**Crop-spraying drone, 90 litres**

**Who and why**
- For spraying contractors, sold and serviced through farm-machinery dealers.
- They treat fields too wet or steep for a tractor, from a trailer at the field's edge. They need a battery-electric multirotor that carries a large load and folds for the road.

**Work**
- Tank: 90 litres, payload 90 kg.
- Spray rate: at least 20 L/min.
- Hover with a full tank: at least 5 minutes.
- Peak lift: at least 1.6 times the full take-off weight.
- After one motor fails, it can still land under control.

**Size and mass**
- Take-off mass: at most 230 kg.
- In flight: at most 3.4 m wide over turning propellers.
- Folded, to fit the trailer: at most 2.1 m wide, 1.6 m long and 1.05 m high.

**Must fit**
- The contractors' existing battery packs: 67 V, 30 Ah, 15 kg, 270 x 124 mm in plan, 289 mm high over the handle. They hang on side lugs and plug in downward.
- Packs are changed without tools.

**Handling and environment**
- Folds and unfolds without tools, and doesn't tip while the arms are moved one by one.
- Folded arms stay put at 0.5 g on farm tracks.
- Takes a level 2 g landing with a full tank.
- IP55; exposed to fertiliser and pesticide.
- A damaged blade or outer arm is changed at the field with hand tools.

**Volume and cost**
- 120 a year.
- Build cost: about 15,000 euros without batteries. Tooling has to pay back within three years, or 360 craft.

## Design

**What 90 litres asks of the rotors**

My mass budget is 101 kg dry with packs, so 191 kg at take-off. The pieces as detailed add up to about 116 kg, so I size for 206 kg.

- Hover: 206 x 9.81 / 4 = 505 N per arm.
- Peak: a 56-inch propeller should give about 57 kgf alone. With a fifth lost to stacking, eight give 365 kgf, and an arm sees 2 x 57 x 0.8 x 9.81 = 895 N.
- Landing: 206 x 2 x 9.81 / 4 = 1,010 N per leg.

**Fitting the lift into 3.4 m and onto a trailer**

| Choice | Taken | Alternative | Why it loses |
|---|---|---|---|
| Rotors | eight, in four coaxial pairs | eight in one ring | within 3.4 m, with 0.1 m between tips, their radius is 0.46 m: 5.3 m² of disc against 6.4, 9 % more ideal power, and eight hinges |
| | | four single rotors | one failed motor leaves a corner without lift |
| Packs | two, sunk between the tank's raised sides | on the top plate | they reach 753 + 289 = 1,042 mm, and an antenna above them breaks the 1.05 m limit |
| | | one pack | about 3.3 minutes of hover |
| Arm fold | sideways | downward | the motors would reach in to 482 mm from the centre, where the legs and skids stand |
| Covers | vacuum formed | injection moulded | large moulds for 120 of each a year |

The rotor axes form a 1,640 mm square. Blades reach 711 mm, so neighbouring tips clear by 218 mm.

**Direct drive**

Torque and thrust rise together, so hover needs 32 x 206 / 365 = 18 N m per motor. The motor gives 17 N m rated and 32 N m peak. It is slightly over its rating until 12 kg has been sprayed, about half a minute at full flow. In a five-minute hover with a full tank it stays over throughout, so its heating at 18 N m must be worked out, and the winding or cooling improved if it runs too hot. At 0.21 N m/A the peak draws 152 A; the controller allows 200 A, but the motor's plug pins are rated 150 A, so the peak must stay short.

Two 6003 bearings stand in a turned base. The shaft has a 40 mm collar screwed metal to metal onto the bell, so that joint doesn't depend on the thickness of the cooling cover, which is clamped under the hub.

**Blades that can be moulded**

A craft needs 16 blades, or 1,920 a year in four shapes. Moulded glass-filled nylon serves the cost aim better than hand-laid carbon. Each blade is moulded over a thin core of the same nylon, so no layer is thick enough to sink.

At 3,150 rpm, the motor's listed top speed, a blade pulls about 0.37 kg x 0.27 m x (330 rad/s)² = 10.9 kN. The eye, 60 mm across, 13 thick and bored 18, has 2 x 21 x 13 = 546 mm² beside the bore. That is 20 MPa mean and roughly 80 MPa at the bore's edge. Damp material breaks near 100 MPa, and aircraft propellers are proved at twice their greatest pull, which would mean 160 MPa at that edge, so the blade misses this proof. By the same sum the eye needs at least 13 x 160 / 100 = 21 mm. A thicker eye alone could just move the break to the neck beside it, an oval of 42 x 12 or 396 mm², which sees 55 MPa at twice the pull before any bending. A thrown blade can kill, so before release the whole root must be worked out anew: the eye's thickness, a neck that runs into it without a step, more layers to keep each thin, and longer pins to match. The first mouldings must then be pulled damp on a bench to 2 x 10.9 = 21.8 kN.

**An arm that folds and still carries 470 N m**

From hinge to rotor is 526 mm: 895 x 0.526 = 471 N m. The 55 x 51 carbon tube sees most at the root's mouth: 895 x 0.822 = 736 N m, over 4,258 mm³ = 173 MPa.

The hinge has a 10 mm pin on one side and an over-centre lever on the other. Taking the pull at mid-height and the push at the pad's edge, 33 mm away, the joint carries 14.3 kN: about 8 kN in the lock and 6 kN in the pin. A hardened roller bears on a hardened dowel, an eccentric pin sets the grip by 0.4 mm either way, and a sprung catch keeps the lever shut.

At the frame, each arm root stands between two 3 mm plates. The moment there, 816 N m over 69 mm, puts 11.8 kN into each plate. Two 8 mm dowels take it at 5.9 kN each, or 246 MPa in bearing. Plates and roots are reamed together, so a spare root must be reamed through its plates.

**Tank, spray and legs**

The tank slopes to a central sump with two outlets. Each feeds a 12 L/min pump, and each pump feeds two spinning discs. At 6 L/min and 9,000 rpm a disc needs 0.1 kg/s x 0.047 m x 44 m/s = 0.21 N m; its motor is rated 0.23.

The legs are two bent 35 x 2 tubes. At the clamp's edge, 246 mm inboard of the skid, a 2 g landing gives 153 MPa bending and 58 MPa torsion, 183 MPa combined, against about 240 yield.

**Pieces and how they are made**

| Pieces | Material | Process |
|---|---|---|
| Frame plates, pump plate | 6061-T6 | laser cut, fitted holes drilled |
| Beams; crossbars, booms | 6063-T6; 6061-T6 | sawn and drilled |
| Roots, hinge bases, pod cheeks, hangers | A356 | investment cast, machined; roots and hinge bases treated to T6 |
| Motor bases, bells | 6061-T6 | turned, milled |
| Hubs, blade clamps | 7075-T6 | laser cut, milled |
| Hinge and blade pins, shafts | 42CrMo4 | turned |
| Blades, cores, cradles | PA6-GF30 | injection moulded |
| Hood, tail cover, chin | ASA | vacuum formed with drafted walls |
| Tank | HDPE | rotationally moulded, even 4 mm wall |
| Boom brackets, pack guides, bus cases, stays, snout | PA12 | laser sintered, no tools |
| Skid hoops | 6061-T6 | bent in temper T4, then aged |
| Feet | acetal | sawn from profile |

Stators, magnet rings, controllers, carbon tubes, packs, sockets, pumps, atomizer motors, valves, radars, antennas and the arm strap are bought.

**Power and hoses through moving joints**

The packs work in parallel. Hover takes roughly 35 kW, or 520 A at 67 V, half through each 400 A socket. Arm leads run inside the tubes and through the open middle of the hinge. The outer tube stores about 120 mm of slack for the 96 mm that a fold draws. Spray hoses run along the booms, clear of the discs.

**Building and repairing it**

1. Build motors, pods, arms and tank as separate units.
2. Ream the bare frame, take it apart and bond the tubes. Then set roots, beams and sockets on the bottom plate.
3. Set the tank on its crossbars between the hoops, clamp the open frame on top, and close it with the top plate.
4. Add covers and spray booms, plug and pin the outer arms, then fit the blades.
5. Lower the packs until their latches drop in.

For a blade, two M10 bolts free the clamp plate. For an outer arm, the hinge pin comes out and two M4 screws release its plug.

**Check against the brief**

- Tank and payload: met; rated 90 litres, with an estimated 104 to the brim.
- Spray rate: 20 L/min isn't shown yet. The pumps are rated 24 L/min at 2.5 bar; the losses in filters, hoses, meters and valves must be added up, and the flow measured at the discs.
- Hover of 5 minutes: to be tested; 4.0 kWh at 35 kW gives about 6 with 15 % held back, but the motors' heating has to be settled first.
- Lift of 1.6: to be tested; 365 / 206 = 1.77.
- Motor failure: to be tested. The remaining rotor must give 51.5 of its estimated 57 kgf, well above rated torque. That leaves too little for steering, so the flight controller is set to ease the diagonally opposite arm too: with 40 kgf on each of these two, the others carry (206 - 80) / 2 = 63 of their 91 kgf, and the test must show that yaw still holds and that the motors bear 32 x 63 / 91 = 22 N m until touchdown.
- Take-off mass: met at 191 kg budgeted and 206 kg estimated, against 230; to be weighed.
- Flight width: met, 3.06 m of 3.4.
- Folded size: met, about 1.8 x 1.4 m and 935 mm high, within 2.1 x 1.6 x 1.05 m.
- Existing packs: open. The bay takes 270 x 124 x 289 mm, but the lugs, plug, signal pins and latch notch are assumed; they must be measured on a contractor's pack, and guides and sockets altered to suit.
- Tool-free pack change: met; a latch opened by hand frees each pack.
- Tool-free folding: met; catches, levers, blades and strap are all worked by hand.
- Tipping: met. The centre of mass moves most with both front arms folded back and the packs out, about 2 x 11 kg x 0.91 m / 86 kg = 233 mm, and a rear arm swinging past adds about 23 mm; the feet reach 375 mm fore and aft and 402 mm sideways.
- Folded arms at 0.5 g: to be tested. The front clips need to hold about 25 N m and should manage 30. The rear cradles alone are doubtful, since estimates of their tongue force run from 2.5 to 34 N. So a hook-and-loop strap, wound on the rear crossbar in flight, is closed by hand round the necks of both rear pods before the craft goes on the road. The left arm then lies trapped between its own stop and the right arm, so folding gains only one move. The left cradle bears on the right tube 0.25 m from the right hinge and 0.58 m from its own, and the strap lies 0.42 m from both. With 25 N m on each arm it carries (25 + 25 x 0.25 / 0.58) / (0.42 x (1 - 0.25 / 0.58)) = 150 N, or 75 N in each of its two runs.
- Landing at 2 g: to be tested. On level ground the legs see 183 of about 240 MPa; landing on one skid is harsher.
- IP55 and chemicals: to be tested.
- Field repair: met with hex keys, a screwdriver for the eccentric and pliers for the hinge pin's clip.
- Cost: not costed. Formed covers, cut plates, sintered brackets and moulded blades serve it. Parts and tools must be priced to show whether 15,000 euros holds and the tooling pays back within 360 craft.

One more fault is unsolved: at 1.5 times the working moment I expect a small permanent set at the hinge's pin-hole rims. Before release the holes need steel bushes or a thicker pin, with the pressure at the rims worked out. The first hinge so changed is loaded to that level, to show that the rims keep their shape, the lock holds and its eccentric can take up any play; a hinge overloaded in use is replaced.

The model has neither the stronger blade root nor the changed hinge yet: it still shows the eye 13 mm thick, and the fixed hinge base with 10 mm pin holes and no bushes.

design.py (build123d, millimetres) builds the pieces and their assembly, and ends with product, the parts list, where each made piece names the folder of its shop programs. Its other words: bodies: what moves as one, the first standing still; joins: how the copies of a body hold; joints: a tree, each at 0 in the pose drawn; stops: copies that meet at the end of a range; followers: pushed along until they touch; springs: their two ends; cables: drawn only; order: each copy with the way it comes from, and how far; show: about six seconds of the product at work; limbs: a latch, tab or flap that bends as part of its piece; yearly: how many are made in a year; spec: the ratings, loads, sizes and flows of such a product; drives: what moves each axis; tools: tool points with their payload; balances: it walks, flies, swims or balances; tolerances: datums, sizes and fits that matter, by piece. Part 1 of 6:

FILE: design.py
"""Coaxial eight-rotor spraying drone: 90 litre tank, two pumps, four disc atomizers, folding arms and blades."""

import functools
import math
from typing import NamedTuple

from build123d import *


class Drill(NamedTuple):
    """A hole: where it enters, the way it goes, its size and full depth; thread is the tapped depth, end is "open", "cone" or "flat"."""
    at: tuple
    along: tuple
    d: float
    depth: float
    thread: float = 0
    end: str = "open"
    reamed: bool = False
    lead_in: float = 0
    pitch: float = 0


def polar(radius, degrees):
    return radius * math.cos(math.radians(degrees)), radius * math.sin(math.radians(degrees))


def both_sides(half):
    """An outline from its +x half."""
    return [*half, *((-x, *rest) for x, *rest in reversed(half) if x)]


SIDES = (1, -1)
UP, DOWN, RIGHT, LEFT, AFT, FORE = (0, 0, 1), (0, 0, -1), (1, 0, 0), (-1, 0, 0), (0, 1, 0), (0, -1, 0)
PITCH = {3: 0.5, 4: 0.7, 5: 0.8, 6: 1.0, 8: 1.25, 10: 1.5, 12: 1.75, 16: 2.0}
CLEAR = {3: 3.4, 4: 4.5, 5: 5.5, 6: 6.6, 8: 8.4, 10: 10.5}
CLINCH_D, CLINCH_M6_D, FITTED_M6 = 5.4, 8.7, 6.2  # holes for self-clinching nuts M4 and M6, and for a screw that carries shear
SPRING_D, SPRING_WIRE, SPRING_COILS, SPRING_FREE, SPRING_L, SPRING_SEAT = 5, 0.6, 6, 13, 9, 6  # the coil spring of every catch and latch presses with 9 N

# ---- Layout ----
ARM_Z = 717
ARM_ANGLES = (225, 315, 45, 135)  # square layout
ROTOR_R, HINGE_R = 1160, 634
TUBE_D, TUBE_BORE, SOCKET_D, PASSAGE_D = 55, 51, 55.2, 46  # roll-wrapped carbon tube 55 x 51, 0.1 of epoxy all round

# ---- Motor: z from the arm's axis ----
PLINTH_Z, DECK_Z, PLINTH_FLAT = 49, 61, 46
BEARING_Z = (62, 88)  # two 6003 C3, 17 x 35 x 10; the outer rings are bonded with the shaft screw tight, so they neither creep when hot nor load each other
STATOR_Z, STATOR_H, STATOR_D, STATOR_BORE, STATOR_SLOTS, COIL_END = 70, 25, 138, 90, 36, 4.5
CAN_D, CAN_BORE, CAN_Z, MAGNETS, MAGNET_BORE = 149, 144, 64, 42, 139.2
BELL_Z, BELL_TOP, HUB_Z, HUB_TOP, CLAMP_Z, CLAMP_TOP = 102, 109.5, 111, 121, 137, 145
BASE_PROFILE = [(19, PLINTH_Z), (61.5, PLINTH_Z), (62, 49.5), (62, 60.5), (61.5, DECK_Z), (47.5, DECK_Z), (47.5, STATOR_Z), (44.98, STATOR_Z), (44.98, 97.5), (44.5, 98),
                (18, 98), (17.51, 97.5), (17.51, 87.95), (15.5, 87.95), (15.5, 72), (17.51, 72), (17.51, 61), (18.5, 60), (18.5, 49.5)]
BASE_WINDOWS, BASE_WINDOW_R, BASE_SPOKE = 6, (21.5, 40.5), 4  # cooling air
BASE_SCREW_X, BASE_SCREW_Z = 30, 55
BASE_SIDE_HOLES = [Drill((x * BASE_SCREW_X, y * PLINTH_FLAT, BASE_SCREW_Z), (0, -y, 0), 6, 15, 13, "cone") for x in SIDES for y in SIDES]
PHASE_AT = [polar(55, a) for a in (19, 31, 43)]
# each phase pin is moulded by its neck into a rigid sleeve, whose flange bears on the base as the motor is set down; a boot on the sleeve's nose seals round the controller's socket
PHASE_PIN_D, PHASE_PIN, PHASE_SOCKET, PHASE_LEAD_D, PIN_SLEEVE_D, PIN_FLANGE = 5.3, (36.5, 55), (7.5, 44.5), 5, 8, (10.5, PLINTH_Z - 1)
PHASE_NECK = [(PHASE_PIN_D / 2, 50), (2.1, 50), (2.1, 52.5), (PHASE_PIN_D / 2, 52.5), (PHASE_PIN_D / 2, PHASE_PIN[1])]
PHASE_PIN_PROFILE = [(0, PHASE_PIN[0]), (2, PHASE_PIN[0]), (PHASE_PIN_D / 2, PHASE_PIN[0] + 1), *PHASE_NECK, (0, PHASE_PIN[1])]
PIN_SLEEVE_PROFILE = [(PHASE_SOCKET[0] / 2, PHASE_SOCKET[1] + 0.5), (PHASE_PIN_D / 2, PHASE_SOCKET[1] + 0.5), *PHASE_NECK, (PHASE_LEAD_D / 2, PHASE_PIN[1]), (PHASE_LEAD_D / 2, DECK_Z + 1), (3.5, DECK_Z + 1),
                      (PIN_SLEEVE_D / 2 - 0.05, DECK_Z), (PIN_SLEEVE_D / 2 - 0.05, PLINTH_Z), (PIN_FLANGE[0] / 2, PLINTH_Z), (PIN_FLANGE[0] / 2, PIN_FLANGE[1]), (PHASE_SOCKET[0] / 2, PIN_FLANGE[1])]
PHASE_BOOT_PROFILE = [(3.55, 41), (4.3, 40), (5, 40), (5, PIN_FLANGE[1]), (3.55, PIN_FLANGE[1])]
BASE_LEAD_HOLES = [Drill((x, y, PLINTH_Z), UP, PIN_SLEEVE_D, DECK_Z - PLINTH_Z) for x, y in PHASE_AT]
COLLAR_D, COLLAR_TOP = 40, 114  # bearing seats 17 k5; four screws of its own draw the collar onto the bell, metal to metal, so that it carries the propeller's moment
FLANGE_SCREWS = [polar(15.25, 45 + 90 * k) for k in range(4)]
SHAFT_PROFILE = [(0, 62.2), (8, 62.2), (8.504, 62.7), (8.504, 98), (10, 98), (10.52, 99), (10.52, BELL_TOP), (COLLAR_D / 2 - 0.02, BELL_TOP), (COLLAR_D / 2 - 0.02, COLLAR_TOP - 0.5),
                 (COLLAR_D / 2 - 0.5, COLLAR_TOP), (0, COLLAR_TOP)]
BEARING_SPACER_PROFILE = [(9, 72), (10.5, 72), (10.5, BEARING_Z[1]), (9, BEARING_Z[1]), (8.6, 87.6), (8.6, 72.4)]  # the shaft screw clamps both inner rings through it
SHAFT_HOLES = [Drill((0, 0, 62.2), UP, 6, 18, 15, "cone"), *(Drill((x, y, COLLAR_TOP), DOWN, CLEAR[5], COLLAR_TOP - BELL_TOP) for x, y in FLANGE_SCREWS)]
RETAINER_PROFILE = [(3.3, 59), (10.5, 59), (11, 59.5), (11, 62), (3.3, 62)]  # its screw carries thrust but no torque, and goes in with thread lock, as do all screws of a rotor
BEARING_COVER_PROFILE = [(0, PLINTH_Z), (18.6, PLINTH_Z), (18.6, 53), (18.2, 54), (17, 54), (17, 50.5), (0, 50.5)]  # rubber end cap 37 x 5
BELL_PROFILE = [(10.5, BELL_Z), (69.5, BELL_Z), (69.5, 97), (71.5, 97), (71.97, 97.5), (71.97, BELL_Z), (74.5, BELL_Z), (74.5, 104), (69, BELL_TOP), (11, BELL_TOP), (10.5, 109)]
BELL_VENTS, BELL_WINDOW_R, BELL_SPOKE, BELL_VENT_W, BELL_VENT_Z = 12, (40, 68), 7, 14, 104.5
COOLING_COVER_D, COOLING_COVER_BORE = 136, COLLAR_D + 0.5
HUB_SCREWS = [(19 * x, 25 * y) for x in SIDES for y in SIDES]
BELL_HOLES = [Drill((x, y, BELL_TOP), DOWN, d, BELL_TOP - BELL_Z, BELL_TOP - BELL_Z) for d, points in ((6, HUB_SCREWS), (5, FLANGE_SCREWS)) for x, y in points]

# ---- Propeller, 56 x 20 inch ----
PIVOT_R, BLADE_BORE, BLADE_FOLD, BLADE_SKEW = 48, 18, 94, (0, 2)
ROOT_T, ROOT_R = 13, 30
# a blade swings in two bronze bushes on a steel pin; the bolt draws the clamp tight on the pin, and a wave washer alone sets the friction
PIVOT_D, PIVOT_FLANGE, PIVOT_FOOT, PIVOT_TOP, BUSH_FLANGE, BUSH_T, BUSH_L = 16, 22, 109.8, CLAMP_Z + 2, 30, 1, 7
WAVE_WASHER, WAVES, WAVE_FREE, WAVE_BITE = (17, BUSH_FLANGE, 0.5), 3, 1.6, 0.2  # it presses with 250 N in its gap of 1, and is drawn a little into the clamp
BLADE_Z, WASHER_Z = HUB_TOP + BUSH_T + ROOT_T / 2, HUB_TOP + 2 * BUSH_T + ROOT_T
HUB_OUTLINE = [(PIVOT_R, 0, 17), (0, 0, 39), (-PIVOT_R, 0, 17), (0, 0, 39)]
HUB_HOLES = [Drill((0, 0, HUB_Z), UP, COLLAR_D, HUB_TOP - HUB_Z, reamed=True, lead_in=0.5), *(Drill((x, y, HUB_TOP), DOWN, CLEAR[6], 10) for x, y in HUB_SCREWS),
             *(Drill((s * PIVOT_R, 0, HUB_Z), UP, PIVOT_D, 10, reamed=True) for s in SIDES)]
CLAMP_END_R, CLAMP_EDGE, BOLT_SEAT = 23, 3, CLAMP_TOP - 3
CLAMP_HOLES = [*(Drill((s * PIVOT_R, 0, CLAMP_TOP), DOWN, CLEAR[10], 8) for s in SIDES), *(Drill((s * PIVOT_R, 0, CLAMP_TOP), DOWN, 17, CLAMP_TOP - BOLT_SEAT, end="flat") for s in SIDES),
               Drill((0, 0, CLAMP_TOP), DOWN, 24, 8), *(Drill((s * PIVOT_R, 0, CLAMP_Z), UP, PIVOT_D, PIVOT_TOP - CLAMP_Z, end="flat", reamed=True) for s in SIDES)]
BLADE_PIN_PROFILE = [(0, PIVOT_FOOT), (PIVOT_FLANGE / 2, PIVOT_FOOT), (PIVOT_FLANGE / 2, HUB_Z), (PIVOT_D / 2 + 0.02, HUB_Z), (PIVOT_D / 2 + 0.02, HUB_TOP - 0.5), (PIVOT_D / 2 - 0.025, HUB_TOP),
                     (PIVOT_D / 2 - 0.025, PIVOT_TOP - 0.5), (PIVOT_D / 2 - 0.5, PIVOT_TOP), (0, PIVOT_TOP)]
BLADE_PIN_HOLES = [Drill((0, 0, PIVOT_TOP), DOWN, 10, PIVOT_TOP - PIVOT_FOOT, 20)]
BUSH_PROFILE = [(PIVOT_D / 2 + 0.4, 0), (BUSH_FLANGE / 2, 0), (BUSH_FLANGE / 2, BUSH_T), (BLADE_BORE / 2 + 0.04, BUSH_T), (BLADE_BORE / 2 + 0.04, BUSH_L - 0.6), (BLADE_BORE / 2 - 0.3, BUSH_L),
                (PIVOT_D / 2, BUSH_L), (PIVOT_D / 2, 0.4)]
# from the pivot, leading edge, trailing edge, fall across the chord, sag, thickness, taper toward the trailing edge
# the sections are solid, 8 to 10 % thick and fullest near the leading edge, so that a warm, damp blade holds its pitch to the motor's top speed
BLADE_ROWS = [(6, 20, -20, 0, 0, 12, 0), (18, 21, -21, 0, 0, 12, 0), (30, 21, -21, 0, 0, 12, 0), (44, 22, -25, 7, 0.2, 12, 0.1), (60, 25, -36, 18, 0.8, 11.6, 0.3), (80, 30, -50, 26, 1.8, 11, 0.6),
              (105, 34, -59, 29, 2.8, 10.4, 0.8), (135, 36, -63, 31, 3.8, 9.8, 0.8), (175, 37, -63, 31, 4.4, 9.2, 0.8), (225, 36, -62, 27, 4.2, 8.5, 0.8), (275, 34, -59, 23, 3.5, 7.8, 0.8),
              (325, 32, -54, 19, 3, 7.1, 0.8), (375, 29, -50, 16, 3, 6.4, 0.8), (425, 26, -45, 14, 3, 5.7, 0.8), (475, 22, -40, 11, 3.5, 5, 0.8), (525, 18, -35, 9, 4.5, 4.2, 0.8),
              (570, 14, -30, 7, 5.5, 3.7, 0.7), (610, 9, -26, 5, 6.5, 3.1, 0.6), (640, 3, -23, 3, 7, 2.6, 0.5), (663, -6, -20, 1.5, 7.5, 2.2, 0.4)]
# a blade is moulded over a core of the same nylon, so that no layer sinks: the core's share of the thickness, its cover at the edges, and the blade's depth at its tail
CORE_SHARE, CORE_COVER, CORE_EDGE, CORE_END = 0.35, 2, 3.8, 525
GATE_SCAR = (0.1, 0.3)  # least and most that a trimmed gate stands out
CORE_ROWS = [row for row in BLADE_ROWS if row[0] <= CORE_END]

# ---- Motor pod: x along the arm from the rotor axis ----
POD_BACK, POD_FRONT, POD_WALL, POD_SIDE, POD_BAND, POD_GAP = -72, 68, 4, 58, 55, 0.5
SHELL_END, SHELL_R, FLANGE_END, FLANGE_T = -206, 31.5, -250, 5
POD_RIBS, POD_RIB_W, POD_RIB_R, POD_FINS, POD_SIDE_FINS = (-100, -134, -168, -202), 8, 38, (-146, -156), (-48, -26, -4, 18, 40)
POD_BOLT_X, POD_BOLT_SEAT, POD_CLAMP_X, POD_CLAMP_Z, POD_CLAMP_SEAT = -86, 35, (-117, -185), 42, 10
POD_LEDGE, POD_SEAT_X, POD_RELIEF = (34, 4), 44, 10  # each motor stands on two ledges between two seats, milled in one set-up with the bed for the tube
DRIVER_BOX, DRIVER_SCREWS = ((-24, 13, -36), (62, PLINTH_FLAT, 36)), [(-15, -30), (29, 30)]
DRIVER_PLUGS, DRIVER_PLUG_L = {"plus": (22, 12, 11), "minus": (22, -12, 11), "bus in": (20, 28, 7), "bus on": (20, 0, 6)}, 6  # y, z and diameter of the plugs in its back
POD_COVER_T, CRADLE_X, CRADLE_SEAT, CRADLE_TIP, CRADLE_H, CRADLE_WALL = 2, (42, 73.5), 70, 124, 45, 2.5
CRADLE_R = TUBE_D / 2 + 0.5
CRADLE_AT = CRADLE_SEAT + CRADLE_R
TONGUE_T, TONGUE_ROOM, TONGUE_ROOT, SLIT_R = 3.1, 4.7, 160, 1.6  # the inner wall of each prong is a spring
SLIT_END = Vector(CRADLE_AT, 0) + Vector(polar(CRADLE_R + TONGUE_T + SLIT_R, TONGUE_ROOT))
BARB = [(8.7, CRADLE_R), (13.7, 24), (23, CRADLE_R)]  # from a tube's axis: two barbs stand 3.5 inside the tube's width, 30 degrees past its middle
BARB_BACK = [(10, CRADLE_R + TONGUE_T), (14, 27.5), (23, CRADLE_R + TONGUE_T)]
POD_COVER_SCREWS, POD_COVER_VENTS = [(52, 38), (52, -38)], [(40, z) for z in (-10, 0, 10)]
POD_COVER_HALF = [(POD_SIDE, 50, 4), (22, 50, 2), (18, 60, 2), (-POD_SIDE, 60, 4), (-POD_SIDE, 22, 2), (-PLINTH_FLAT, 22, 2)]
POD_COVER_OUTLINE = [*POD_COVER_HALF, *((y, -z, r) for y, z, r in reversed(POD_COVER_HALF))]
CHEEK_HOLES = [*(Drill((s * BASE_SCREW_X, POD_BAND, z * BASE_SCREW_Z), FORE, CLEAR[6], 9) for s in SIDES for z in SIDES),
               *(Drill((x, POD_CLAMP_SEAT, POD_CLAMP_Z), FORE, CLEAR[6], 9.5) for x in POD_CLAMP_X), *(Drill((x, POD_CLAMP_SEAT, -POD_CLAMP_Z), FORE, 6, 9.5, 9.5) for x in POD_CLAMP_X),
               Drill((POD_BOLT_X, POD_BOLT_SEAT, 0), FORE, 6.2, 9), *(Drill((x, PLINTH_FLAT + POD_WALL, z), FORE, CLEAR[4], POD_WALL) for x, z in DRIVER_SCREWS),
               *(Drill((POD_FRONT, y, z), LEFT, 4, 13, 11.5, "cone") for y, z in POD_COVER_SCREWS)]
DRIVER_HOLES = [Drill((x, PLINTH_FLAT, z), FORE, 4, 8, 8, "flat") for x, z in DRIVER_SCREWS]

# ---- Arm hinge: x along the arm from the mating faces, the main pin toward +y ----
MAIN_PIN, KNUCKLE_R, KNUCKLE_Z, KNUCKLE_RELIEF, STOP_R = (0, 38), 10, 20, 13.7, 18
# for transport the front arms swing back into their stays; the rear ones cross behind the tail, the left first, and each cradle takes the other's tube
NEST_TILT = round(math.degrees(math.asin((CRADLE_SEAT + TUBE_D / 2) / ((HINGE_R - MAIN_PIN[1]) * math.sqrt(2)))), 2)
FRONT_FOLD, FULL_FOLD, LEVER_SWING, CATCH_SWING = 125, 135 + NEST_TILT, 60, 18
FOLDS = (FRONT_FOLD, FRONT_FOLD, 135 - NEST_TILT, FULL_FOLD)
ROTOR_STOWS, BLADE_STOW = (25, 25, 180, 180), 84
HEAD_W, HEAD_H, FIXED_HEAD, MOVING_HEAD, SLEEVE_D = 34, 38, -44, 30, 62
FIXED_END, MOVING_END, FIXED_SEAT, MOVING_SEAT = -145, 100, -34, 26
CAST_PLAY, MILLED_PLAY = 0.7, 0.2  # beside a face that stays as cast and coated, and between two machined ones
# the bases butt on two pads, milled in the set-up of the pin holes and masked from the coat; the pads end 24 short of the pin, so that 0.05 on them is 0.18 at the lock
BUTT_END, BUTT_Z, BUTT_RELIEF = 14, 33, 0.5
FIXED_MOUTH_R, MOVING_MOUTH_R = 1.5, 2  # the edges that the harness bends over are rounded
MOVING_BLEND, HEAD_BEVEL = (33.5, 18), 12  # the moving base's head runs into its sleeve: radius and length of the cone, length of the bevels
ROLLER_AT, ROLLER_D, LEVER_PIN, LOCK_PIN_D, FORK_Z = (-18, -42), 20, (18, -51), 8, 30
LOCK_REACH, LOCK_LINE = math.dist(ROLLER_AT, LEVER_PIN), math.degrees(math.atan2(ROLLER_AT[1] - LEVER_PIN[1], ROLLER_AT[0] - LEVER_PIN[0]))
STRIKE_D, STRIKE_L, PAST_CENTRE, LUG_R, LUG_CLEAR, WAY_FLOOR = 6, 55, 7, 6.3, 0.6, -FORK_Z - 0.5  # the hard roller bears only on a hard dowel in the lug, and comes to rest past centre on it
DOWEL_OVER, SPRING_PIN_OVER = 0.01, 0.08  # how much larger than its reamed hole a ground dowel and a spring pin are
STRIKE_AT = tuple(a - b for a, b in zip(ROLLER_AT, polar((ROLLER_D + STRIKE_D) / 2 + 0.05, LOCK_LINE - PAST_CENTRE)))
THROW, ECCENTRIC_D, JOURNAL_D, PIN_PLAY = 0.4, 9, 10, 0.04  # the lever's pin is an eccentric: turned by its slot, it sets the lock's grip by 0.4 either way
ECCENTRIC_AT, PIN_SLOT = (LEVER_PIN[0], LEVER_PIN[1] + THROW), (2, 1.5)
GRIP_X, GRIP_Y, LOCK_SCREW_Z, HEEL = (-43, -31), (-51, -40), 11, 15
# the safety catch hooks behind a keeper of the fixed base, square over its own pivot; its tab is drawn outward to free it and to pull the lever open
CATCH_X, CATCH_PIN, CATCH_PIN_D, CATCH_W, CATCH_BLOCK_W, CATCH_BACK, CATCH_SPRING = -37, (-48, -48), 4, 20, 32, -60, (-48, -55.5)
KEEPER = [(-38, -HEAD_W), (FIXED_HEAD, -HEAD_W), (FIXED_HEAD, -36), (-51, -36), (-51, -39), (-38, -39)]
CATCH_HUB = GRIP_X[0] - CATCH_PIN[0]
CATCH_KNEE = CATCH_PIN[1] - CATCH_HUB * math.tan(math.radians(CATCH_SWING / 2))
CATCH_OUTLINE = [(GRIP_X[0], -42), (-52, -42, 1), (-52, -35.5), (-48.5, -35.5), (-48.5, -35), (-52, -32), (-57, -32, 2), (-57, -54.5, 6), (-70, -55, 10), (-81, -60, 1.5), (-79, -64, 1.5), (-69, CATCH_BACK, 10),
                 (GRIP_X[0] - (CATCH_KNEE - CATCH_BACK) * math.tan(math.radians(CATCH_SWING)), CATCH_BACK), (GRIP_X[0], CATCH_KNEE, CATCH_HUB)]
CATCH_BLOCK_OUTLINE = [(GRIP_X[1] - 0.5, GRIP_Y[0]), (GRIP_X[0], GRIP_Y[0]), (GRIP_X[0], -43.5), (-53, -43.5, 4), (-53, CATCH_BACK, 2), (GRIP_X[1] - 0.5, CATCH_BACK, 1)]
STAY_AT, STAY_HEAD, STAY_FOOT, STAY_LEG, STAY_TOPS, STAY_BUFFER = 230, (70, 40, 7), (66, 18, 24), (10, 12), (-22, -15), (20, 15, 18)  # the stay is a front arm's end stop too
# a spring clip on each stay keeps the folded arm against 0.5 g: its crests stand 3.5 inside the tube's width; across the tube and toward the mouth, from the tube's axis
SNAP_W, SNAP_T, SNAP_R, SNAP_CREST, SNAP_RAMP = 65, 1.5, 6, (23.7, 15.5), 30
SNAP_BACK, SNAP_SIDE = -TUBE_D / 2 - STAY_BUFFER[1] - SNAP_T, TUBE_D / 2 + 1 + SNAP_T / 2
SNAP_RUN = (SNAP_SIDE - SNAP_CREST[0]) / math.tan(math.radians(SNAP_RAMP))
SNAP_HALF = [(SNAP_SIDE, SNAP_BACK + SNAP_T / 2), (SNAP_SIDE, SNAP_CREST[1] - SNAP_RUN), SNAP_CREST, (SNAP_SIDE, SNAP_CREST[1] + SNAP_RUN)]
SNAP_LINE = [*((-y, z) for y, z in reversed(SNAP_HALF)), *SNAP_HALF]
# the outer arm's harness is moulded into a plug, which two screws lock to a socket behind the fixed base's shoulder; a grommet grips its other end in the pod
ARM_SOCKET, ARM_PLUG, PLUG_BOOT, HARNESS_D, CAN_LEAD_D = (50.8, 24), (44, 16, 36), 12, 8, 4
POWER_POLE, CAN_POLE = (13, 9), (0, 17)  # plus lies on this pole's diagonal and minus on the other, so that left and right arms have one pin-out
ARM_POLES = [*((POWER_POLE[0] * y, POWER_POLE[1] * z, 6, HARNESS_D) for y in SIDES for z in SIDES), (*CAN_POLE, 4, CAN_LEAD_D)]  # y, z, pin and lead
ARM_PLUG_HOLES = [Drill((FIXED_SEAT + ARM_PLUG[1], s * 17, 0), LEFT, CLEAR[4], ARM_PLUG[1]) for s in SIDES]
ARM_SOCKET_HOLES = [Drill((FIXED_SEAT, *hole.at[1:]), LEFT, 4, 11, 11, "flat") for hole in ARM_PLUG_HOLES]
HARNESS_GROMMET_PROFILE = [(0, -6), (TUBE_BORE / 2 - 1, -6), (TUBE_BORE / 2 + 0.2, -4), (TUBE_BORE / 2 + 0.2, POD_WALL), (TUBE_D / 2, POD_WALL), (TUBE_D / 2, POD_WALL + 1.5), (0, POD_WALL + 1.5)]
SLACK_R, SLACK_TURNS = 21, 3  # the leads wind loosely in the outer tube, and give 120 to the fold, which draws out 96 at most
FIXED_BOLT_X, MOVING_BOLT_X, FIXED_DOWEL_X, MOVING_DOWEL_X, DOWEL_ANGLE = -107, 86, (-121, -137), (57, 71), 13


def sleeve_holes(bolt_x, dowel_x):
    """The cross bolt and four dowel screws that back up a tube's bond."""
    ways = [polar(1, s * DOWEL_ANGLE) for s in SIDES]
    return [Drill((bolt_x, -SLEEVE_D / 2, 0), AFT, 6.2, SLEEVE_D), *(Drill((x, -y * SLEEVE_D / 2, -z * SLEEVE_D / 2), (0, y, z), 3, 4, 4) for x in dowel_x for y, z in ways)]


def sleeve_profile(head, seat, end, way):
    """Radius and x of a sleeve with the tube's socket."""
    return [(SLEEVE_D / 2, head), (SLEEVE_D / 2, end - way), (SLEEVE_D / 2 - 1, end), (SOCKET_D / 2 + 1, end), (SOCKET_D / 2, end - way), (SOCKET_D / 2, seat), (PASSAGE_D / 2, seat)]


FIXED_SLEEVE, MOVING_SLEEVE = sleeve_profile(FIXED_HEAD, FIXED_SEAT, FIXED_END, -1), sleeve_profile(MOVING_HEAD, MOVING_SEAT, MOVING_END, 1)
FIXED_SLEEVE_HOLES, MOVING_SLEEVE_HOLES = sleeve_holes(FIXED_BOLT_X, FIXED_DOWEL_X), sleeve_holes(MOVING_BOLT_X, MOVING_DOWEL_X)
FIXED_HOLES = [Drill((*MAIN_PIN, HEAD_H), DOWN, 10, 2 * HEAD_H, reamed=True, lead_in=0.5), Drill((*STRIKE_AT, FORK_Z - CAST_PLAY), DOWN, STRIKE_D, 2 * (FORK_Z - CAST_PLAY), reamed=True)]
MOVING_HOLES = [Drill((*MAIN_PIN, KNUCKLE_Z - CAST_PLAY), DOWN, 13, 2 * (KNUCKLE_Z - CAST_PLAY), reamed=True, lead_in=0.5),
                Drill((*ECCENTRIC_AT, FORK_Z - MILLED_PLAY), DOWN, ECCENTRIC_D, 2 * (FORK_Z - MILLED_PLAY), reamed=True, lead_in=0.5)]
PIN_SCREW_HOLES = [Drill((LEVER_PIN[0], LEVER_PIN[1] - 9, s * LOCK_SCREW_Z), AFT, 5, 6.5, 6.5) for s in SIDES]
LEVER_HOLES = [Drill((*ROLLER_AT, HEAD_H), DOWN, LOCK_PIN_D, 2 * HEAD_H, reamed=True, lead_in=0.5), Drill((*LEVER_PIN, HEAD_H), DOWN, LOCK_PIN_D, 2 * HEAD_H, reamed=True),
               Drill((*LEVER_PIN, HEAD_H), DOWN, JOURNAL_D, 14, end="cone", reamed=True, lead_in=0.5)]
CATCH_HOLES = [Drill((CATCH_X, GRIP_Y[0], s * LOCK_SCREW_Z), AFT, 5, 11, 11) for s in SIDES]
CATCH_BLOCK_HOLES = [*(Drill((CATCH_X, CATCH_BACK, s * LOCK_SCREW_Z), AFT, CLEAR[5], GRIP_Y[0] - CATCH_BACK) for s in SIDES), Drill((*CATCH_PIN, CATCH_BLOCK_W / 2), DOWN, CATCH_PIN_D, CATCH_BLOCK_W, reamed=True),
                     Drill((GRIP_X[0], CATCH_SPRING[1], 0), RIGHT, SPRING_SEAT, CATCH_SPRING[0] + SPRING_L - GRIP_X[0], end="flat")]
LOCK_CATCH_HOLES = [Drill((*CATCH_PIN, CATCH_W / 2), DOWN, CATCH_PIN_D + 0.2, CATCH_W), Drill((GRIP_X[0], CATCH_SPRING[1], 0), LEFT, SPRING_SEAT, GRIP_X[0] - CATCH_SPRING[0], end="flat")]
MAIN_CLIP, LOCK_CLIP, CLIP_Z, PIN_TIP = (8, 16, 1), (6, 12, 0.7), -HEAD_H - 0.6, -42  # DIN 6799: groove, outside, thickness; the grooves clear the tallest casting


def pin_profile(d, clip, top):
    """A pin from its tip, with the groove for its clip just under the hinge, to the corners at its top."""
    r, near = (d - PIN_PLAY) / 2, CLIP_Z
    far = near - clip[2] - 0.05
    return [(0, PIN_TIP), (d / 2 - 0.5, PIN_TIP), (r, PIN_TIP + 0.5), (r, far), (clip[0] / 2, far), (clip[0] / 2, near), (r, near), *top]


MAIN_PIN_PROFILE = pin_profile(10, MAIN_CLIP, [(5 - PIN_PLAY / 2, HEAD_H), (7, HEAD_H), (7, 39.5), (6.5, 40), (0, 40)])
ROLLER_PIN_PROFILE = pin_profile(LOCK_PIN_D, LOCK_CLIP, [((LOCK_PIN_D - PIN_PLAY) / 2, HEAD_H), (5.5, HEAD_H), (5.5, 39.5), (5, 40), (0, 40)])
LEVER_PIN_PROFILE = pin_profile(LOCK_PIN_D, LOCK_CLIP, [((LOCK_PIN_D - PIN_PLAY) / 2, FORK_Z - MILLED_PLAY), ((JOURNAL_D - PIN_PLAY) / 2, FORK_Z - MILLED_PLAY), ((JOURNAL_D - PIN_PLAY) / 2, 39.5), (4.5, 40), (0, 40)])
HINGE_BUSH_PROFILE = [(5.3, -19.9), (6.2, -19.9), (6.52, -19.1), (6.52, 19.9), (5.3, 19.9), (5, 19.6), (5, -19.6)]  # its ends stand proud of the knuckle and run in the milled gap
ROLLER_PROFILE = [(4.5, -29.8), (9.5, -29.8), (10, -29.3), (10, 29.3), (9.5, 29.8), (4.5, 29.8), (LOCK_PIN_D / 2, 29.3), (LOCK_PIN_D / 2, -29.3)]

# ---- Centre frame; lengths fore and aft ----
FRAME_H, PLATE_T = 66, 3
FLOOR_Z, ROOF_Z = ARM_Z - FRAME_H / 2, ARM_Z + FRAME_H / 2
UNDER_Z, TOP_Z = FLOOR_Z - PLATE_T, ROOF_Z + PLATE_T
ROOT_START, ROOT_SEAT, ROOT_END, ROOT_W, ROOT_NECK, ROOT_BOLT_X, ROOT_FLAT_END, ROOT_COLLAR = 228, 236, 338, 42, 70, 305, 312, (325, 42)
ROOT_PROFILE = [(PASSAGE_D / 2 + 1, ROOT_START), (52, ROOT_START), (52, 265), (ROOT_NECK / 2, 285), (ROOT_NECK / 2, ROOT_COLLAR[0]), (ROOT_COLLAR[1] + 1, ROOT_COLLAR[0]), (ROOT_COLLAR[1] + 1, ROOT_END - 7),
                (ROOT_COLLAR[1] - 6, ROOT_END), (SOCKET_D / 2 + 1, ROOT_END), (SOCKET_D / 2, ROOT_END - 1), (SOCKET_D / 2, ROOT_SEAT), (PASSAGE_D / 2, ROOT_SEAT), (PASSAGE_D / 2, ROOT_START + 1)]
ROOT_SCREWS = [(237, 31), (237, -31), (260, 26), (260, -26)]
ROOT_DOWELS, ROOT_DOWEL = [(248.5, 30), (248.5, -30)], (8, 16, 12)  # two dowels in each plate, in holes reamed through plate and root together, carry the arm's moment; the screws only clamp
ROOT_HOLES = [*(Drill((x, y, s * FRAME_H / 2), (0, 0, -s), 6, 13, 11, "cone") for s in SIDES for x, y in ROOT_SCREWS), Drill((ROOT_BOLT_X, -ROOT_NECK / 2, 0), AFT, 6.2, ROOT_NECK)]
ROOT_DOWEL_HOLES = [Drill((x, y, s * FRAME_H / 2), (0, 0, -s), ROOT_DOWEL[0], ROOT_DOWEL[2] + 1, end="cone", reamed=True) for s in SIDES for x, y in ROOT_DOWELS]
COLLAR_FLAT = polar(ROOT_COLLAR[1], 30)[0]
COLLAR_HOLES = [Drill((ROOT_END - 7, *polar(COLLAR_FLAT, a)), (0, *polar(-1, a)), 4, 9.5, 9.5) for a in (60, 120, 240, 300)]
BEAM_AT, BEAM_W, BEAM_WALL, BEAM_RIB, BEAM_L, BEAM_SCREW = 193, 24, 2, (10, 8), 250, 95
BEAM_HOLES = [Drill((x * BEAM_SCREW, 0, s * FRAME_H / 2), (0, 0, -s), 5, BEAM_RIB[1], BEAM_RIB[1]) for s in SIDES for x in SIDES]
BAY = (281, 268)
FRAME_CORNER = [(205, 135, 10), (215, 156, 10), (222, 178, 3)]
BOTTOM_OUTLINE = both_sides([(178, -222, 6), *((x, -y, r) for x, y, r in reversed(FRAME_CORNER)), *FRAME_CORNER, (178, 222, 6)])
TOP_OUTLINE = both_sides([(46, -388, 3), (46, -424, 3), (81, -424, 6), (209, -300, 6), (209, -191, 3), *((x, -y, r) for x, y, r in reversed(FRAME_CORNER)), *FRAME_CORNER, (202, 198, 3), (202, 300, 6), (130, 350, 6)])
GROMMET_D, GROMMET_LIP, GROMMET_SPREAD = 12, 1.5, 2.6
GROMMETS = {"Small grommet": (1, 3), "Middle grommet": (1, 4), "Large grommet": (1, 9), "Twin grommet": (2, 4), "Triple grommet": (3, 3), "Blind grommet": (0, 0)}
# where cables pass the top plate, how many, and their diameter
WAYS = {"payload feed": (120, -153, 1, 9), "payload down": (104, -264, 1, 9), "avionics feeds": (-118, -171, 2, 4), "payload bus": (-104, -318, 1, 4), "front left": (-101, -171, 1, 4),
        "front right": (101, -171, 1, 4), "rear right": (101, -154, 1, 4), "rear left": (-101, -154, 1, 4), "camera": (104, -320, 1, 3), "video": (-84, -335, 1, 3), "nose radar": (104, -298, 1, 3),
        "tail radar down": (118, -171, 1, 3), "tail radar up": (118, 154, 1, 3), "antennas down": (-118, -154, 3, 3), "antennas up": (-118, 154, 3, 3)}
DUCT_X, DUCT_W, DUCT_H, DUCT_L, DUCT_WALL, DUCT_SCREW = 160, 30, 30, 180, 2, 70
DUCT_HOLES = [Drill((0, s * DUCT_SCREW, DUCT_WALL), DOWN, CLEAR[4], DUCT_WALL) for s in SIDES]

# ---- Packs, sockets and bus bars; insides ----
PACK_W, PACK_Y, PACK_Z, PACK_HANDLE, CHANNEL_Y = 270, (5, 129), (567, 841), (204, 856), 110.5
PACK_MID, HANDLE_BAR, HAND_ROOM = sum(PACK_Y) / 2, (24, 13), (120, 94, 808)  # the well under the handle leaves 35 for the fingers
PACK_LUGS, PACK_LUG = (-41, 41), (8, 24, 10)  # a pack hangs on four lugs, which lie on the guides
STRAP_W, STRAP_T, STRAP_R = 39, 3, 3
STRAP_HALF = [(124, PACK_Z[0] - 1 - STRAP_T / 2), (124, FLOOR_Z + STRAP_T / 2), (152, FLOOR_Z + STRAP_T / 2)]
STRAP_LINE = [*((-y, z) for y, z in reversed(STRAP_HALF)), *STRAP_HALF]
SOCKET_Z, SOCKET_TOP, SOCKET_W, SOCKET_Y, SOCKET_SCREWS = FLOOR_Z + STRAP_T, 735, 64, (135, 148), [(10, 141.5), (-10, 141.5)]
SOCKET_MID, GLAND_X = sum(SOCKET_Y) / 2, SOCKET_W / 2 + 4
# five blades a pole stand in a pocket of the socket, framed in plastic to 3 above the metal, with two ribs between the poles; the pack's jaws lie 4.5 deep in a slotted nose: a finger reaches neither
CONTACT_T, CONTACT_PITCH, CONTACT_Y, CONTACT_Z, CONTACT_FRAME = 1.2, 2.7, (115.5, 126.5), (712, 730), (1, 3)
RIB_X, *CONTACTS = (1.9 + CONTACT_PITCH * k for k in range(6))
NOSE_W, NOSE_Y, NOSE_Z, NOSE_PLAY, JAW_Z = 35.4, (113, PACK_Y[1]), CONTACT_Z[0] + 0.5, 0.3, 717
# four short pins between the ribs mate last and part first: CAN, and an interlock loop without which the pack's switch stays off
SIGNAL_D, SIGNAL_Z, SIGNAL_PINS = 1, (708, 722), [sum(CONTACT_Y) / 2 + 3 * (k - 1.5) for k in range(4)]
BUS_Y, BUS_Z, BUS_L, BUS_W, BUS_T, BUS_SCREW_X, TERMINAL_X, BUS_POST = 156, (730, 704), 150, 20, 3, 7.5, 62, (28, 12)  # a bar is screwed copper to copper on a post that stands clear of all plastic
SOCKET_HOLES = [Drill((x, y, SOCKET_Z), UP, 5, 10, 10, "flat") for x, y in SOCKET_SCREWS]
POST_HOLES = [[Drill((s * BUS_SCREW_X, BUS_Y, z), FORE, 6, 11, 11, "flat") for s in SIDES] for z in BUS_Z]
BUS_HOLES = [*(Drill((s * BUS_SCREW_X, 0, BUS_T), DOWN, CLEAR[6], BUS_T) for s in SIDES), *(Drill((s * TERMINAL_X, 0, BUS_T), DOWN, CLINCH_M6_D, BUS_T) for s in SIDES)]
LUG_T, LUG_L, LUG_BARREL, ARM_LEAD_D = 2, 24, (4, 5), 7
LINK_D, LINK_ROD, LINK_Z = 10, 7, (FLOOR_Z + 20, FLOOR_Z + 9.5)  # each pole has a rod through the socket at its post's height, with a link cable on either end; heights of the links in the ducts
CASE_X, CASE_Z, CASE_BACK, CASE_WALL, CASE_SCREW_X = 92, (689, 746), 174, 2, 81  # bars and lugs lie in a case, a wall between plus and minus; its seams and cable slots are bedded in sealant
CASE_SEAM, CASE_MID = BUS_Y + BUS_T + LUG_BARREL[1], sum(BUS_Z) / 2
CASE_HOLES = [Drill((s * CASE_SCREW_X, CASE_SEAM, CASE_MID), FORE, 2.7, 12, end="flat") for s in SIDES]
CASE_LID_HOLES = [Drill((s * CASE_SCREW_X, CASE_BACK, CASE_MID), FORE, 3.9, CASE_BACK - CASE_SEAM) for s in SIDES]
GUIDE_PLAY, GUIDE_RAIL, GUIDE_FLARE, GUIDE_SEAT, GUIDE_TOP, GUIDE_FLANGE = 0.3, 12, 3.5, TOP_Z + 4, TOP_Z + 22, 155  # flared rails and a divider lead each pack onto its socket
GUIDE_HOLES = [Drill((149, y, GUIDE_SEAT), DOWN, CLEAR[4], GUIDE_SEAT - TOP_Z) for y in (-PACK_MID, PACK_MID - 23, PACK_MID + 23)]
# a sprung pawl drops into a notch in the pack's side, and lifting the pack only presses it further in; x and z from its pivot
LATCH_AT, LATCH_T, LATCH_SWING, LATCH_SPRING, LATCH_HEEL, LATCH_TAIL = (140.5, 795), 10, 10, (3.5, -15), (5.5, -31), -3
LATCH_OUTLINE = [(-9.5, -30), (PACK_W / 2 - LATCH_AT[0], LATCH_HEEL[1]), LATCH_HEEL, (LATCH_HEEL[0], LATCH_TAIL, 2), (30, LATCH_TAIL, 2), (30, 2, 2), (-4.3, 5, 4)]
LATCH_STOP = LATCH_AT[0] + Vector(LATCH_HEEL).rotate(Axis.Z, LATCH_SWING).X
LATCH_POST, LATCH_EARS = 157, (LATCH_T + 0.4, 28)
LATCH_NOTCH = [(-10.5, -30.15), (-4.5, -31.65), (-4.5, 4), (-10.5, -20)]
LATCH_HOLES = [Drill((0, 0, LATCH_T), DOWN, CATCH_PIN_D + 0.2, LATCH_T), Drill((LATCH_HEEL[0], LATCH_SPRING[1], LATCH_T / 2), LEFT, SPRING_SEAT, LATCH_HEEL[0] - LATCH_SPRING[0], end="flat")]
LATCH_PIN_HOLES = [Drill((LATCH_AT[0], PACK_MID + LATCH_EARS[1] / 2, LATCH_AT[1]), FORE, CATCH_PIN_D, LATCH_EARS[1], reamed=True)]

# ---- Covers: each facet by three corners on the +x side; depths ----
GASKET_W, GASKET_T, GASKET_SQUEEZED = 6, 4, 2.7  # closed-cell foam, pressed by a third
RIM_Z, COVER_WALL, COVER_EDGE, SKIRT_DRAFT = TOP_Z + GASKET_SQUEEZED, 2.5, 6, 4
SKIRT_SWELL = 0.2  # the formed sheet stays this much thicker near its rim
SKIRT = 50 * math.tan(math.radians(SKIRT_DRAFT))
HOOD_TOP, HOOD_SIDE, COVER_BACK, TAIL_SIDE = 860, 209, 137, 202
HOOD_RIM = [(73, -432), (HOOD_SIDE, -300), (HOOD_SIDE, -HOOD_SIDE), (COVER_BACK, -COVER_BACK)]
HOOD_FACETS = [((0, 0, HOOD_TOP), (70, 0, HOOD_TOP), (0, -270, HOOD_TOP)), ((0, -270, HOOD_TOP), (70, -270, HOOD_TOP), (0, -430, 780)), ((73, -430, 780), (112, -338, 826), (205, -301, 778)),
               ((70, -270, HOOD_TOP), (112, -338, 826), (205, -301, 778)), ((70, -270, HOOD_TOP), (70, -140, HOOD_TOP), (207, -200, 777))]
HOOD_NOTCH = [(73, 761), (108, RIM_Z), (108, 750)]
BULKHEAD_Y, HOOD_SEAL = (-385, -381), [(120, -386), *HOOD_RIM[1:]]
TAIL_RIM, TAIL_SHOULDER = [(COVER_BACK, COVER_BACK), (TAIL_SIDE, TAIL_SIDE), (TAIL_SIDE, 300), (130, 350)], 810
TAIL_CROWN, TAIL_TOP = [(128, 150), (172, 194), (172, 284), (116, 324)], 832
MAST_AT, MAST_TOP, STUB_AT, STUB_TOP = (0, -200, HOOD_TOP), 935, (181, 250, TAIL_SHOULDER), 858
TAIL_MAST_AT = (0, 230, TAIL_TOP)  # the second satellite antenna gives the heading
COVER_SEATS = [(HOOD_SIDE, -272, 0), (-HOOD_SIDE, -272, 180), (40, -COVER_BACK, 90), (-40, -COVER_BACK, 90), (TAIL_SIDE, 272, 0), (-TAIL_SIDE, 272, 180), (40, COVER_BACK, 270), (-40, COVER_BACK, 270)]
BLOCK_L, BLOCK_H, BLOCK_SCREW, COVER_SCREW_Z, BLOCK_RELIEF = 24, 15, (-13, -6), 10, (-6.5, 5)


def skirt_x(z):
    """How far a cover's outer face has leant in, z above the top plate."""
    return -(z - (RIM_Z - TOP_Z)) * math.tan(math.radians(SKIRT_DRAFT))


SKIRT_WALL = COVER_WALL / math.cos(math.radians(SKIRT_DRAFT))
BLOCK_SECTION = [(-18, 0), (BLOCK_RELIEF[0], 0), BLOCK_RELIEF, *((skirt_x(z) - SKIRT_WALL, z) for z in (BLOCK_RELIEF[1], BLOCK_H)), (-18, BLOCK_H)]
SKIRT_WAY = Vector(-math.cos(math.radians(SKIRT_DRAFT)), 0, -math.sin(math.radians(SKIRT_DRAFT)))
SKIRT_SCREW = Vector(skirt_x(COVER_SCREW_Z), 5, COVER_SCREW_Z)
BLOCK_HOLES = [Drill((*BLOCK_SCREW, BLOCK_H), DOWN, CLEAR[4], BLOCK_H), Drill(tuple(SKIRT_SCREW + SKIRT_WAY * COVER_WALL), tuple(SKIRT_WAY), 4, 11, 9, "cone")]
CHIN_Z, CHIN_RIM, CHIN_BACK, CHIN_FRONT, SNOUT_Y, SNOUT_TOP = 677.5, ROOF_Z - 0.2, -226, (-392, -386), -426, 760.5
CHIN_FRONT_FACET = ((0, CHIN_FRONT[0], ROOF_Z), (70, CHIN_FRONT[0], ROOF_Z), (0, CHIN_FRONT[1], CHIN_Z))
CHIN_CHEEK = ((140, -337, CHIN_Z), (118, -355, 705), (78, -371, CHIN_Z))
CHIN_FACETS = [((0, 0, CHIN_Z), (70, 0, CHIN_Z), (0, -300, CHIN_Z)), ((0, 0, 780), (70, 0, 780), (0, -300, 780)), ((0, CHIN_BACK - 5, CHIN_Z), (70, CHIN_BACK - 5, CHIN_Z), (0, CHIN_BACK, ROOF_Z)),
               ((171, -226, ROOF_Z), (171, -322, ROOF_Z), (161, -226, CHIN_Z)), ((171, -322, ROOF_Z), (72, -392, ROOF_Z), (161, -322, CHIN_Z)), CHIN_CHEEK, CHIN_FRONT_FACET]
SNOUT_FACETS = [((0, 0, 679), (70, 0, 679), (0, -300, 679)), ((0, 0, SNOUT_TOP), (70, 0, SNOUT_TOP), (0, -300, SNOUT_TOP)), ((0, -360, 0), (70, -360, 0), (0, -360, 700)),
                ((0, SNOUT_Y, 0), (70, SNOUT_Y, 0), (0, SNOUT_Y, 700)), ((0, SNOUT_Y, 692), (70, SNOUT_Y, 692), (0, -414, CHIN_Z)), ((35, SNOUT_Y, 761), (37, -390, 761), (63, SNOUT_Y, 715)),
                ((63, SNOUT_Y, 715), (66, -390, 715), (63, SNOUT_Y, CHIN_Z))]
CHIN_WAY = Vector(0, CHIN_Z - ROOF_Z, CHIN_FRONT[0] - CHIN_FRONT[1]).normalized()
CHIN_FACE = Plane(origin=(0, sum(CHIN_FRONT) / 2, (CHIN_Z + ROOF_Z) / 2), x_dir=RIGHT, z_dir=CHIN_WAY)
SNOUT_SCREWS, CHIN_POSTS = [(s * 48, -14) for s in SIDES], [(s * x, y) for s in SIDES for x, y in ((140, -296), (42, -360))]
CHIN_DRAINS = [(s * 100, -260, 4) for s in SIDES]
CAMERA, CAMERA_Z, CAMERA_BACK, CAMERA_LAMP, CAMERA_LENS = (62, 28, 46), 720, -402, (50, 3, 12), (10, -11)
CAMERA_HOLES = [Drill((s * 20, CAMERA_BACK, CAMERA_Z), FORE, 3, 7, 7, "flat") for s in SIDES]
PLUG_X, PLUG_Z, PLUG_REACH, PLUG_DROP, PLUG_STUD, PLUG_FLANGE, PLUG_SCREW, FEED_D = 82, 722, 14, 28, (16, 12), (26, 3), 9.5, 9
NOSE_RADAR, NOSE_RADAR_Y = (50, 26, 24), -355
NOSE_RADAR_HOLES = [Drill((s * 18, NOSE_RADAR_Y, CHIN_Z), DOWN, 3, 7, 7, "flat") for s in SIDES]

# ---- Avionics ----
PILOT_Y, PILOT_BOX, PILOT_FEET, DAMPER_H = -240, (96, 64, 26), [(56 * x, 24 * y) for x in SIDES for y in SIDES], 10
BOARD_Y, BOARD_SIZE, BOARD_FEET, SPACER_H = -322, (140, 70, 1.6), [(65 * x, 30 * y) for x in SIDES for y in SIDES], 8
BOARD_PLUGS = {"front feed": (-51, 26), "rear feed": (-31, 26), "pilot backup": (-10, 26), "pilot": (10, 26), "tail radar": (45, 26), "radio": (-48, -24), "payload": (-18, -24), "camera": (16, -24), "nose radar": (46, -24)}
RADIO_AT, RADIO_BOX, RADIO_FEET, RADIO_VIDEO = (-120, -256), (44, 56, 20), [(27, 0), (-27, 0)], 13

TAIL_RADAR_AT, TAIL_RADAR_BOX, TAIL_RADAR_FEET = (0, 300), (80, 22, 55), [(45, 0), (-45, 0)]

# ---- Landing gear ----
LEG_D, LEG_WALL, LEG_BEND, LEG_TOP, SKID, LEG_GAP = 35, 2, 80, (214, 190, 659.5), (402, 345, 26), 0.5
HOOP_LINE = [(LEG_GAP, -LEG_TOP[1], LEG_TOP[2]), (LEG_TOP[0], -LEG_TOP[1], LEG_TOP[2]), (SKID[0], -SKID[1], SKID[2]), SKID, LEG_TOP, (LEG_GAP, LEG_TOP[1], LEG_TOP[2])]
FOOT_D, FOOT_TOP, FOOT_L, FOOT_Y, FOOT_SCREW_Y, FOOT_SEAT = 52, 15, 210, 270, (-90, -42), 21.9  # the shoes reach past the bends, so that it stands with any arms folded
LEG_SPLAY = math.degrees(math.atan2(SKID[0] - LEG_TOP[0], LEG_TOP[2] - SKID[2]))
FOOT_SLEEVE = (6.2, 8, 5)  # the screw clamps this sleeve on its rivet nut, not the plastic
FOOT_HOLES = [*(Drill((0, y, -FOOT_SEAT), UP, FOOT_SLEEVE[1] + 0.2, FOOT_SEAT - LEG_D / 2 + 1) for y in FOOT_SCREW_Y), *(Drill((0, y, -FOOT_D / 2), UP, 12, FOOT_D / 2 - FOOT_SEAT, end="flat") for y in FOOT_SCREW_Y)]
JOINER_L, JOINER_SCREW_X = 100, 30
JOINER_PROFILE = [(0, -JOINER_L / 2), (14.3, -JOINER_L / 2), (15.3, 2 - JOINER_L / 2), (15.3, JOINER_L / 2 - 2), (14.3, JOINER_L / 2), (0, JOINER_L / 2)]
JOINER_HOLES = [Drill((15.3, 0, s * JOINER_SCREW_X), LEFT, 6, 19, 16, "cone") for s in SIDES]
LEG_CLAMP_X, LEG_CLAMP_W, LEG_CLAMP_L, LEG_CLAMP_SCREW, CLAMP_GAP, LATCH_EYE = 137, 38, 62, 24, 0.5, (25, 618)
LEG_SADDLE_H, LEG_CLAMP_H, SADDLE_GROOVES, SADDLE_GROOVE = UNDER_Z - LEG_TOP[2], 22.5, (5, 12), 3
LEG_SADDLE_HOLES = [*(Drill((0, s * LEG_CLAMP_SCREW, LEG_SADDLE_H), DOWN, CLEAR[6], LEG_SADDLE_H - CLAMP_GAP) for s in SIDES), *(Drill((s * 8.7, 0, LEG_SADDLE_H), DOWN, 12.5, 6, end="flat") for s in SIDES)]
LEG_CLAMP_HOLES = [*(Drill((0, s * LEG_CLAMP_SCREW, -CLAMP_GAP), DOWN, 6, 15, 12, "cone") for s in SIDES),
                   *(Drill((s * 12, LEG_CLAMP_L / 2, -9), FORE, 3, 18.5, 18.5) for s in SIDES)]
HOOP_SCREW_LIFT = 0.62  # two small screws bear on the hoop before their heads seat, and keep it from sliding
BAR_D, BAR_WALL, BAR_Z, BAR_END, BAR_BOLT_X, SLEEVE_FLAT, SLEEVE_FLAT_X, LEG_SCREW_SEAT = 30, 2, 345, 284, 274, 11, 286, 16
LEG_SEAT = (28, 36, 3, 8)  # a hollowed seat beds each sleeve on its leg, so that the M8 screw keeps its preload: width, length, web and height
LEG_RAKE = math.degrees(math.atan2(SKID[1] - LEG_TOP[1], LEG_TOP[2] - SKID[2]))
BAR_REACH = polar(LEG_D / 2 + LEG_SEAT[2] + SLEEVE_FLAT, LEG_RAKE)
LEG_LEAN = math.degrees(math.atan2(SKID[0] - LEG_TOP[0], math.dist(SKID[1:], LEG_TOP[1:])))
LEG_AT_BAR = Vector(LEG_TOP) + (Vector(SKID) - Vector(LEG_TOP)) * ((LEG_TOP[2] - BAR_Z - BAR_REACH[1]) / (LEG_TOP[2] - SKID[2]))
BAR_Y = LEG_AT_BAR.Y - BAR_REACH[0]
BAR_SLEEVE_PROFILE = [(15.55, 262), (17.5, 262), (18, 262.5), (18, 328), (16, 330), (0, 330), (0, BAR_END), (15.05, BAR_END), (15.05, 262.5)]
BAR_SLEEVE_HOLES = [Drill((LEG_AT_BAR.X, SLEEVE_FLAT, 0), FORE, CLEAR[8], SLEEVE_FLAT + 18), Drill((BAR_BOLT_X, 0, 18), DOWN, 5.2, 36), Drill((LEG_AT_BAR.X, -18, 0), AFT, 14, 18 - LEG_SCREW_SEAT, end="flat")]
LEG_SEAT_HOLES = [Drill((0, 0, 0), AFT, CLEAR[8], LEG_SEAT[2] + 1)]
RIVET_NUTS, LEG_NUT_SUNK = {6: (9, 16), 8: (11, 18)}, 0.9  # closed-end rivet nuts with flush heads: hole and length
RAKE_WAY = polar(1, LEG_RAKE)
LEG_HOLES = [*(Drill((LEG_AT_BAR.X, s * (LEG_AT_BAR.Y - RAKE_WAY[0] * LEG_D / 2), LEG_AT_BAR.Z - RAKE_WAY[1] * LEG_D / 2), (0, s * RAKE_WAY[0], RAKE_WAY[1]), RIVET_NUTS[8][0], 4) for s in SIDES),
              *(Drill((JOINER_SCREW_X, s * (LEG_TOP[1] - LEG_D / 2), LEG_TOP[2]), (0, s, 0), CLEAR[6], 3) for s in SIDES)]
PLATE_SCREW_X, BRACKET_BOLT_X, BRACKET_H = 85, (228, 248), 42
BAR_END_HOLES = [Drill((s * BAR_BOLT_X, -RAKE_WAY[1] * BAR_D / 2, RAKE_WAY[0] * BAR_D / 2), (0, RAKE_WAY[1], -RAKE_WAY[0]), 5.2, BAR_D) for s in SIDES]
FRONT_BAR_HOLES = [*BAR_END_HOLES, *(Drill((s * PLATE_SCREW_X, -BAR_D / 2, 0), AFT, RIVET_NUTS[6][0], 4) for s in SIDES)]
REAR_BAR_HOLES = [*BAR_END_HOLES, *(Drill((s * x, 0, BAR_D / 2), DOWN, 5.2, BAR_D) for s in SIDES for x in BRACKET_BOLT_X)]
SADDLE_X, SADDLE_W, SADDLE_L, SADDLE_SCREW, SADDLE_CAP_H, TANK_SCREW_Y = 196, 36, 52, 20.5, 25, -34
ARM_STRAP = (BAR_D, 50.5, 25)  # 650 of hook-and-loop strap, wound on the rear crossbar in flight; on the road it ties the necks of the rear pods together

# ---- Tank: lengths fore and aft ----
TANK_WALL, TANK_EDGE, TANK_STEP, TANK_CREASE, TANK_LEDGE, TANK_TOP, SUMP_Z, SUMP_Y = 4, 12, 561, 448, 376, 690, 226, 62
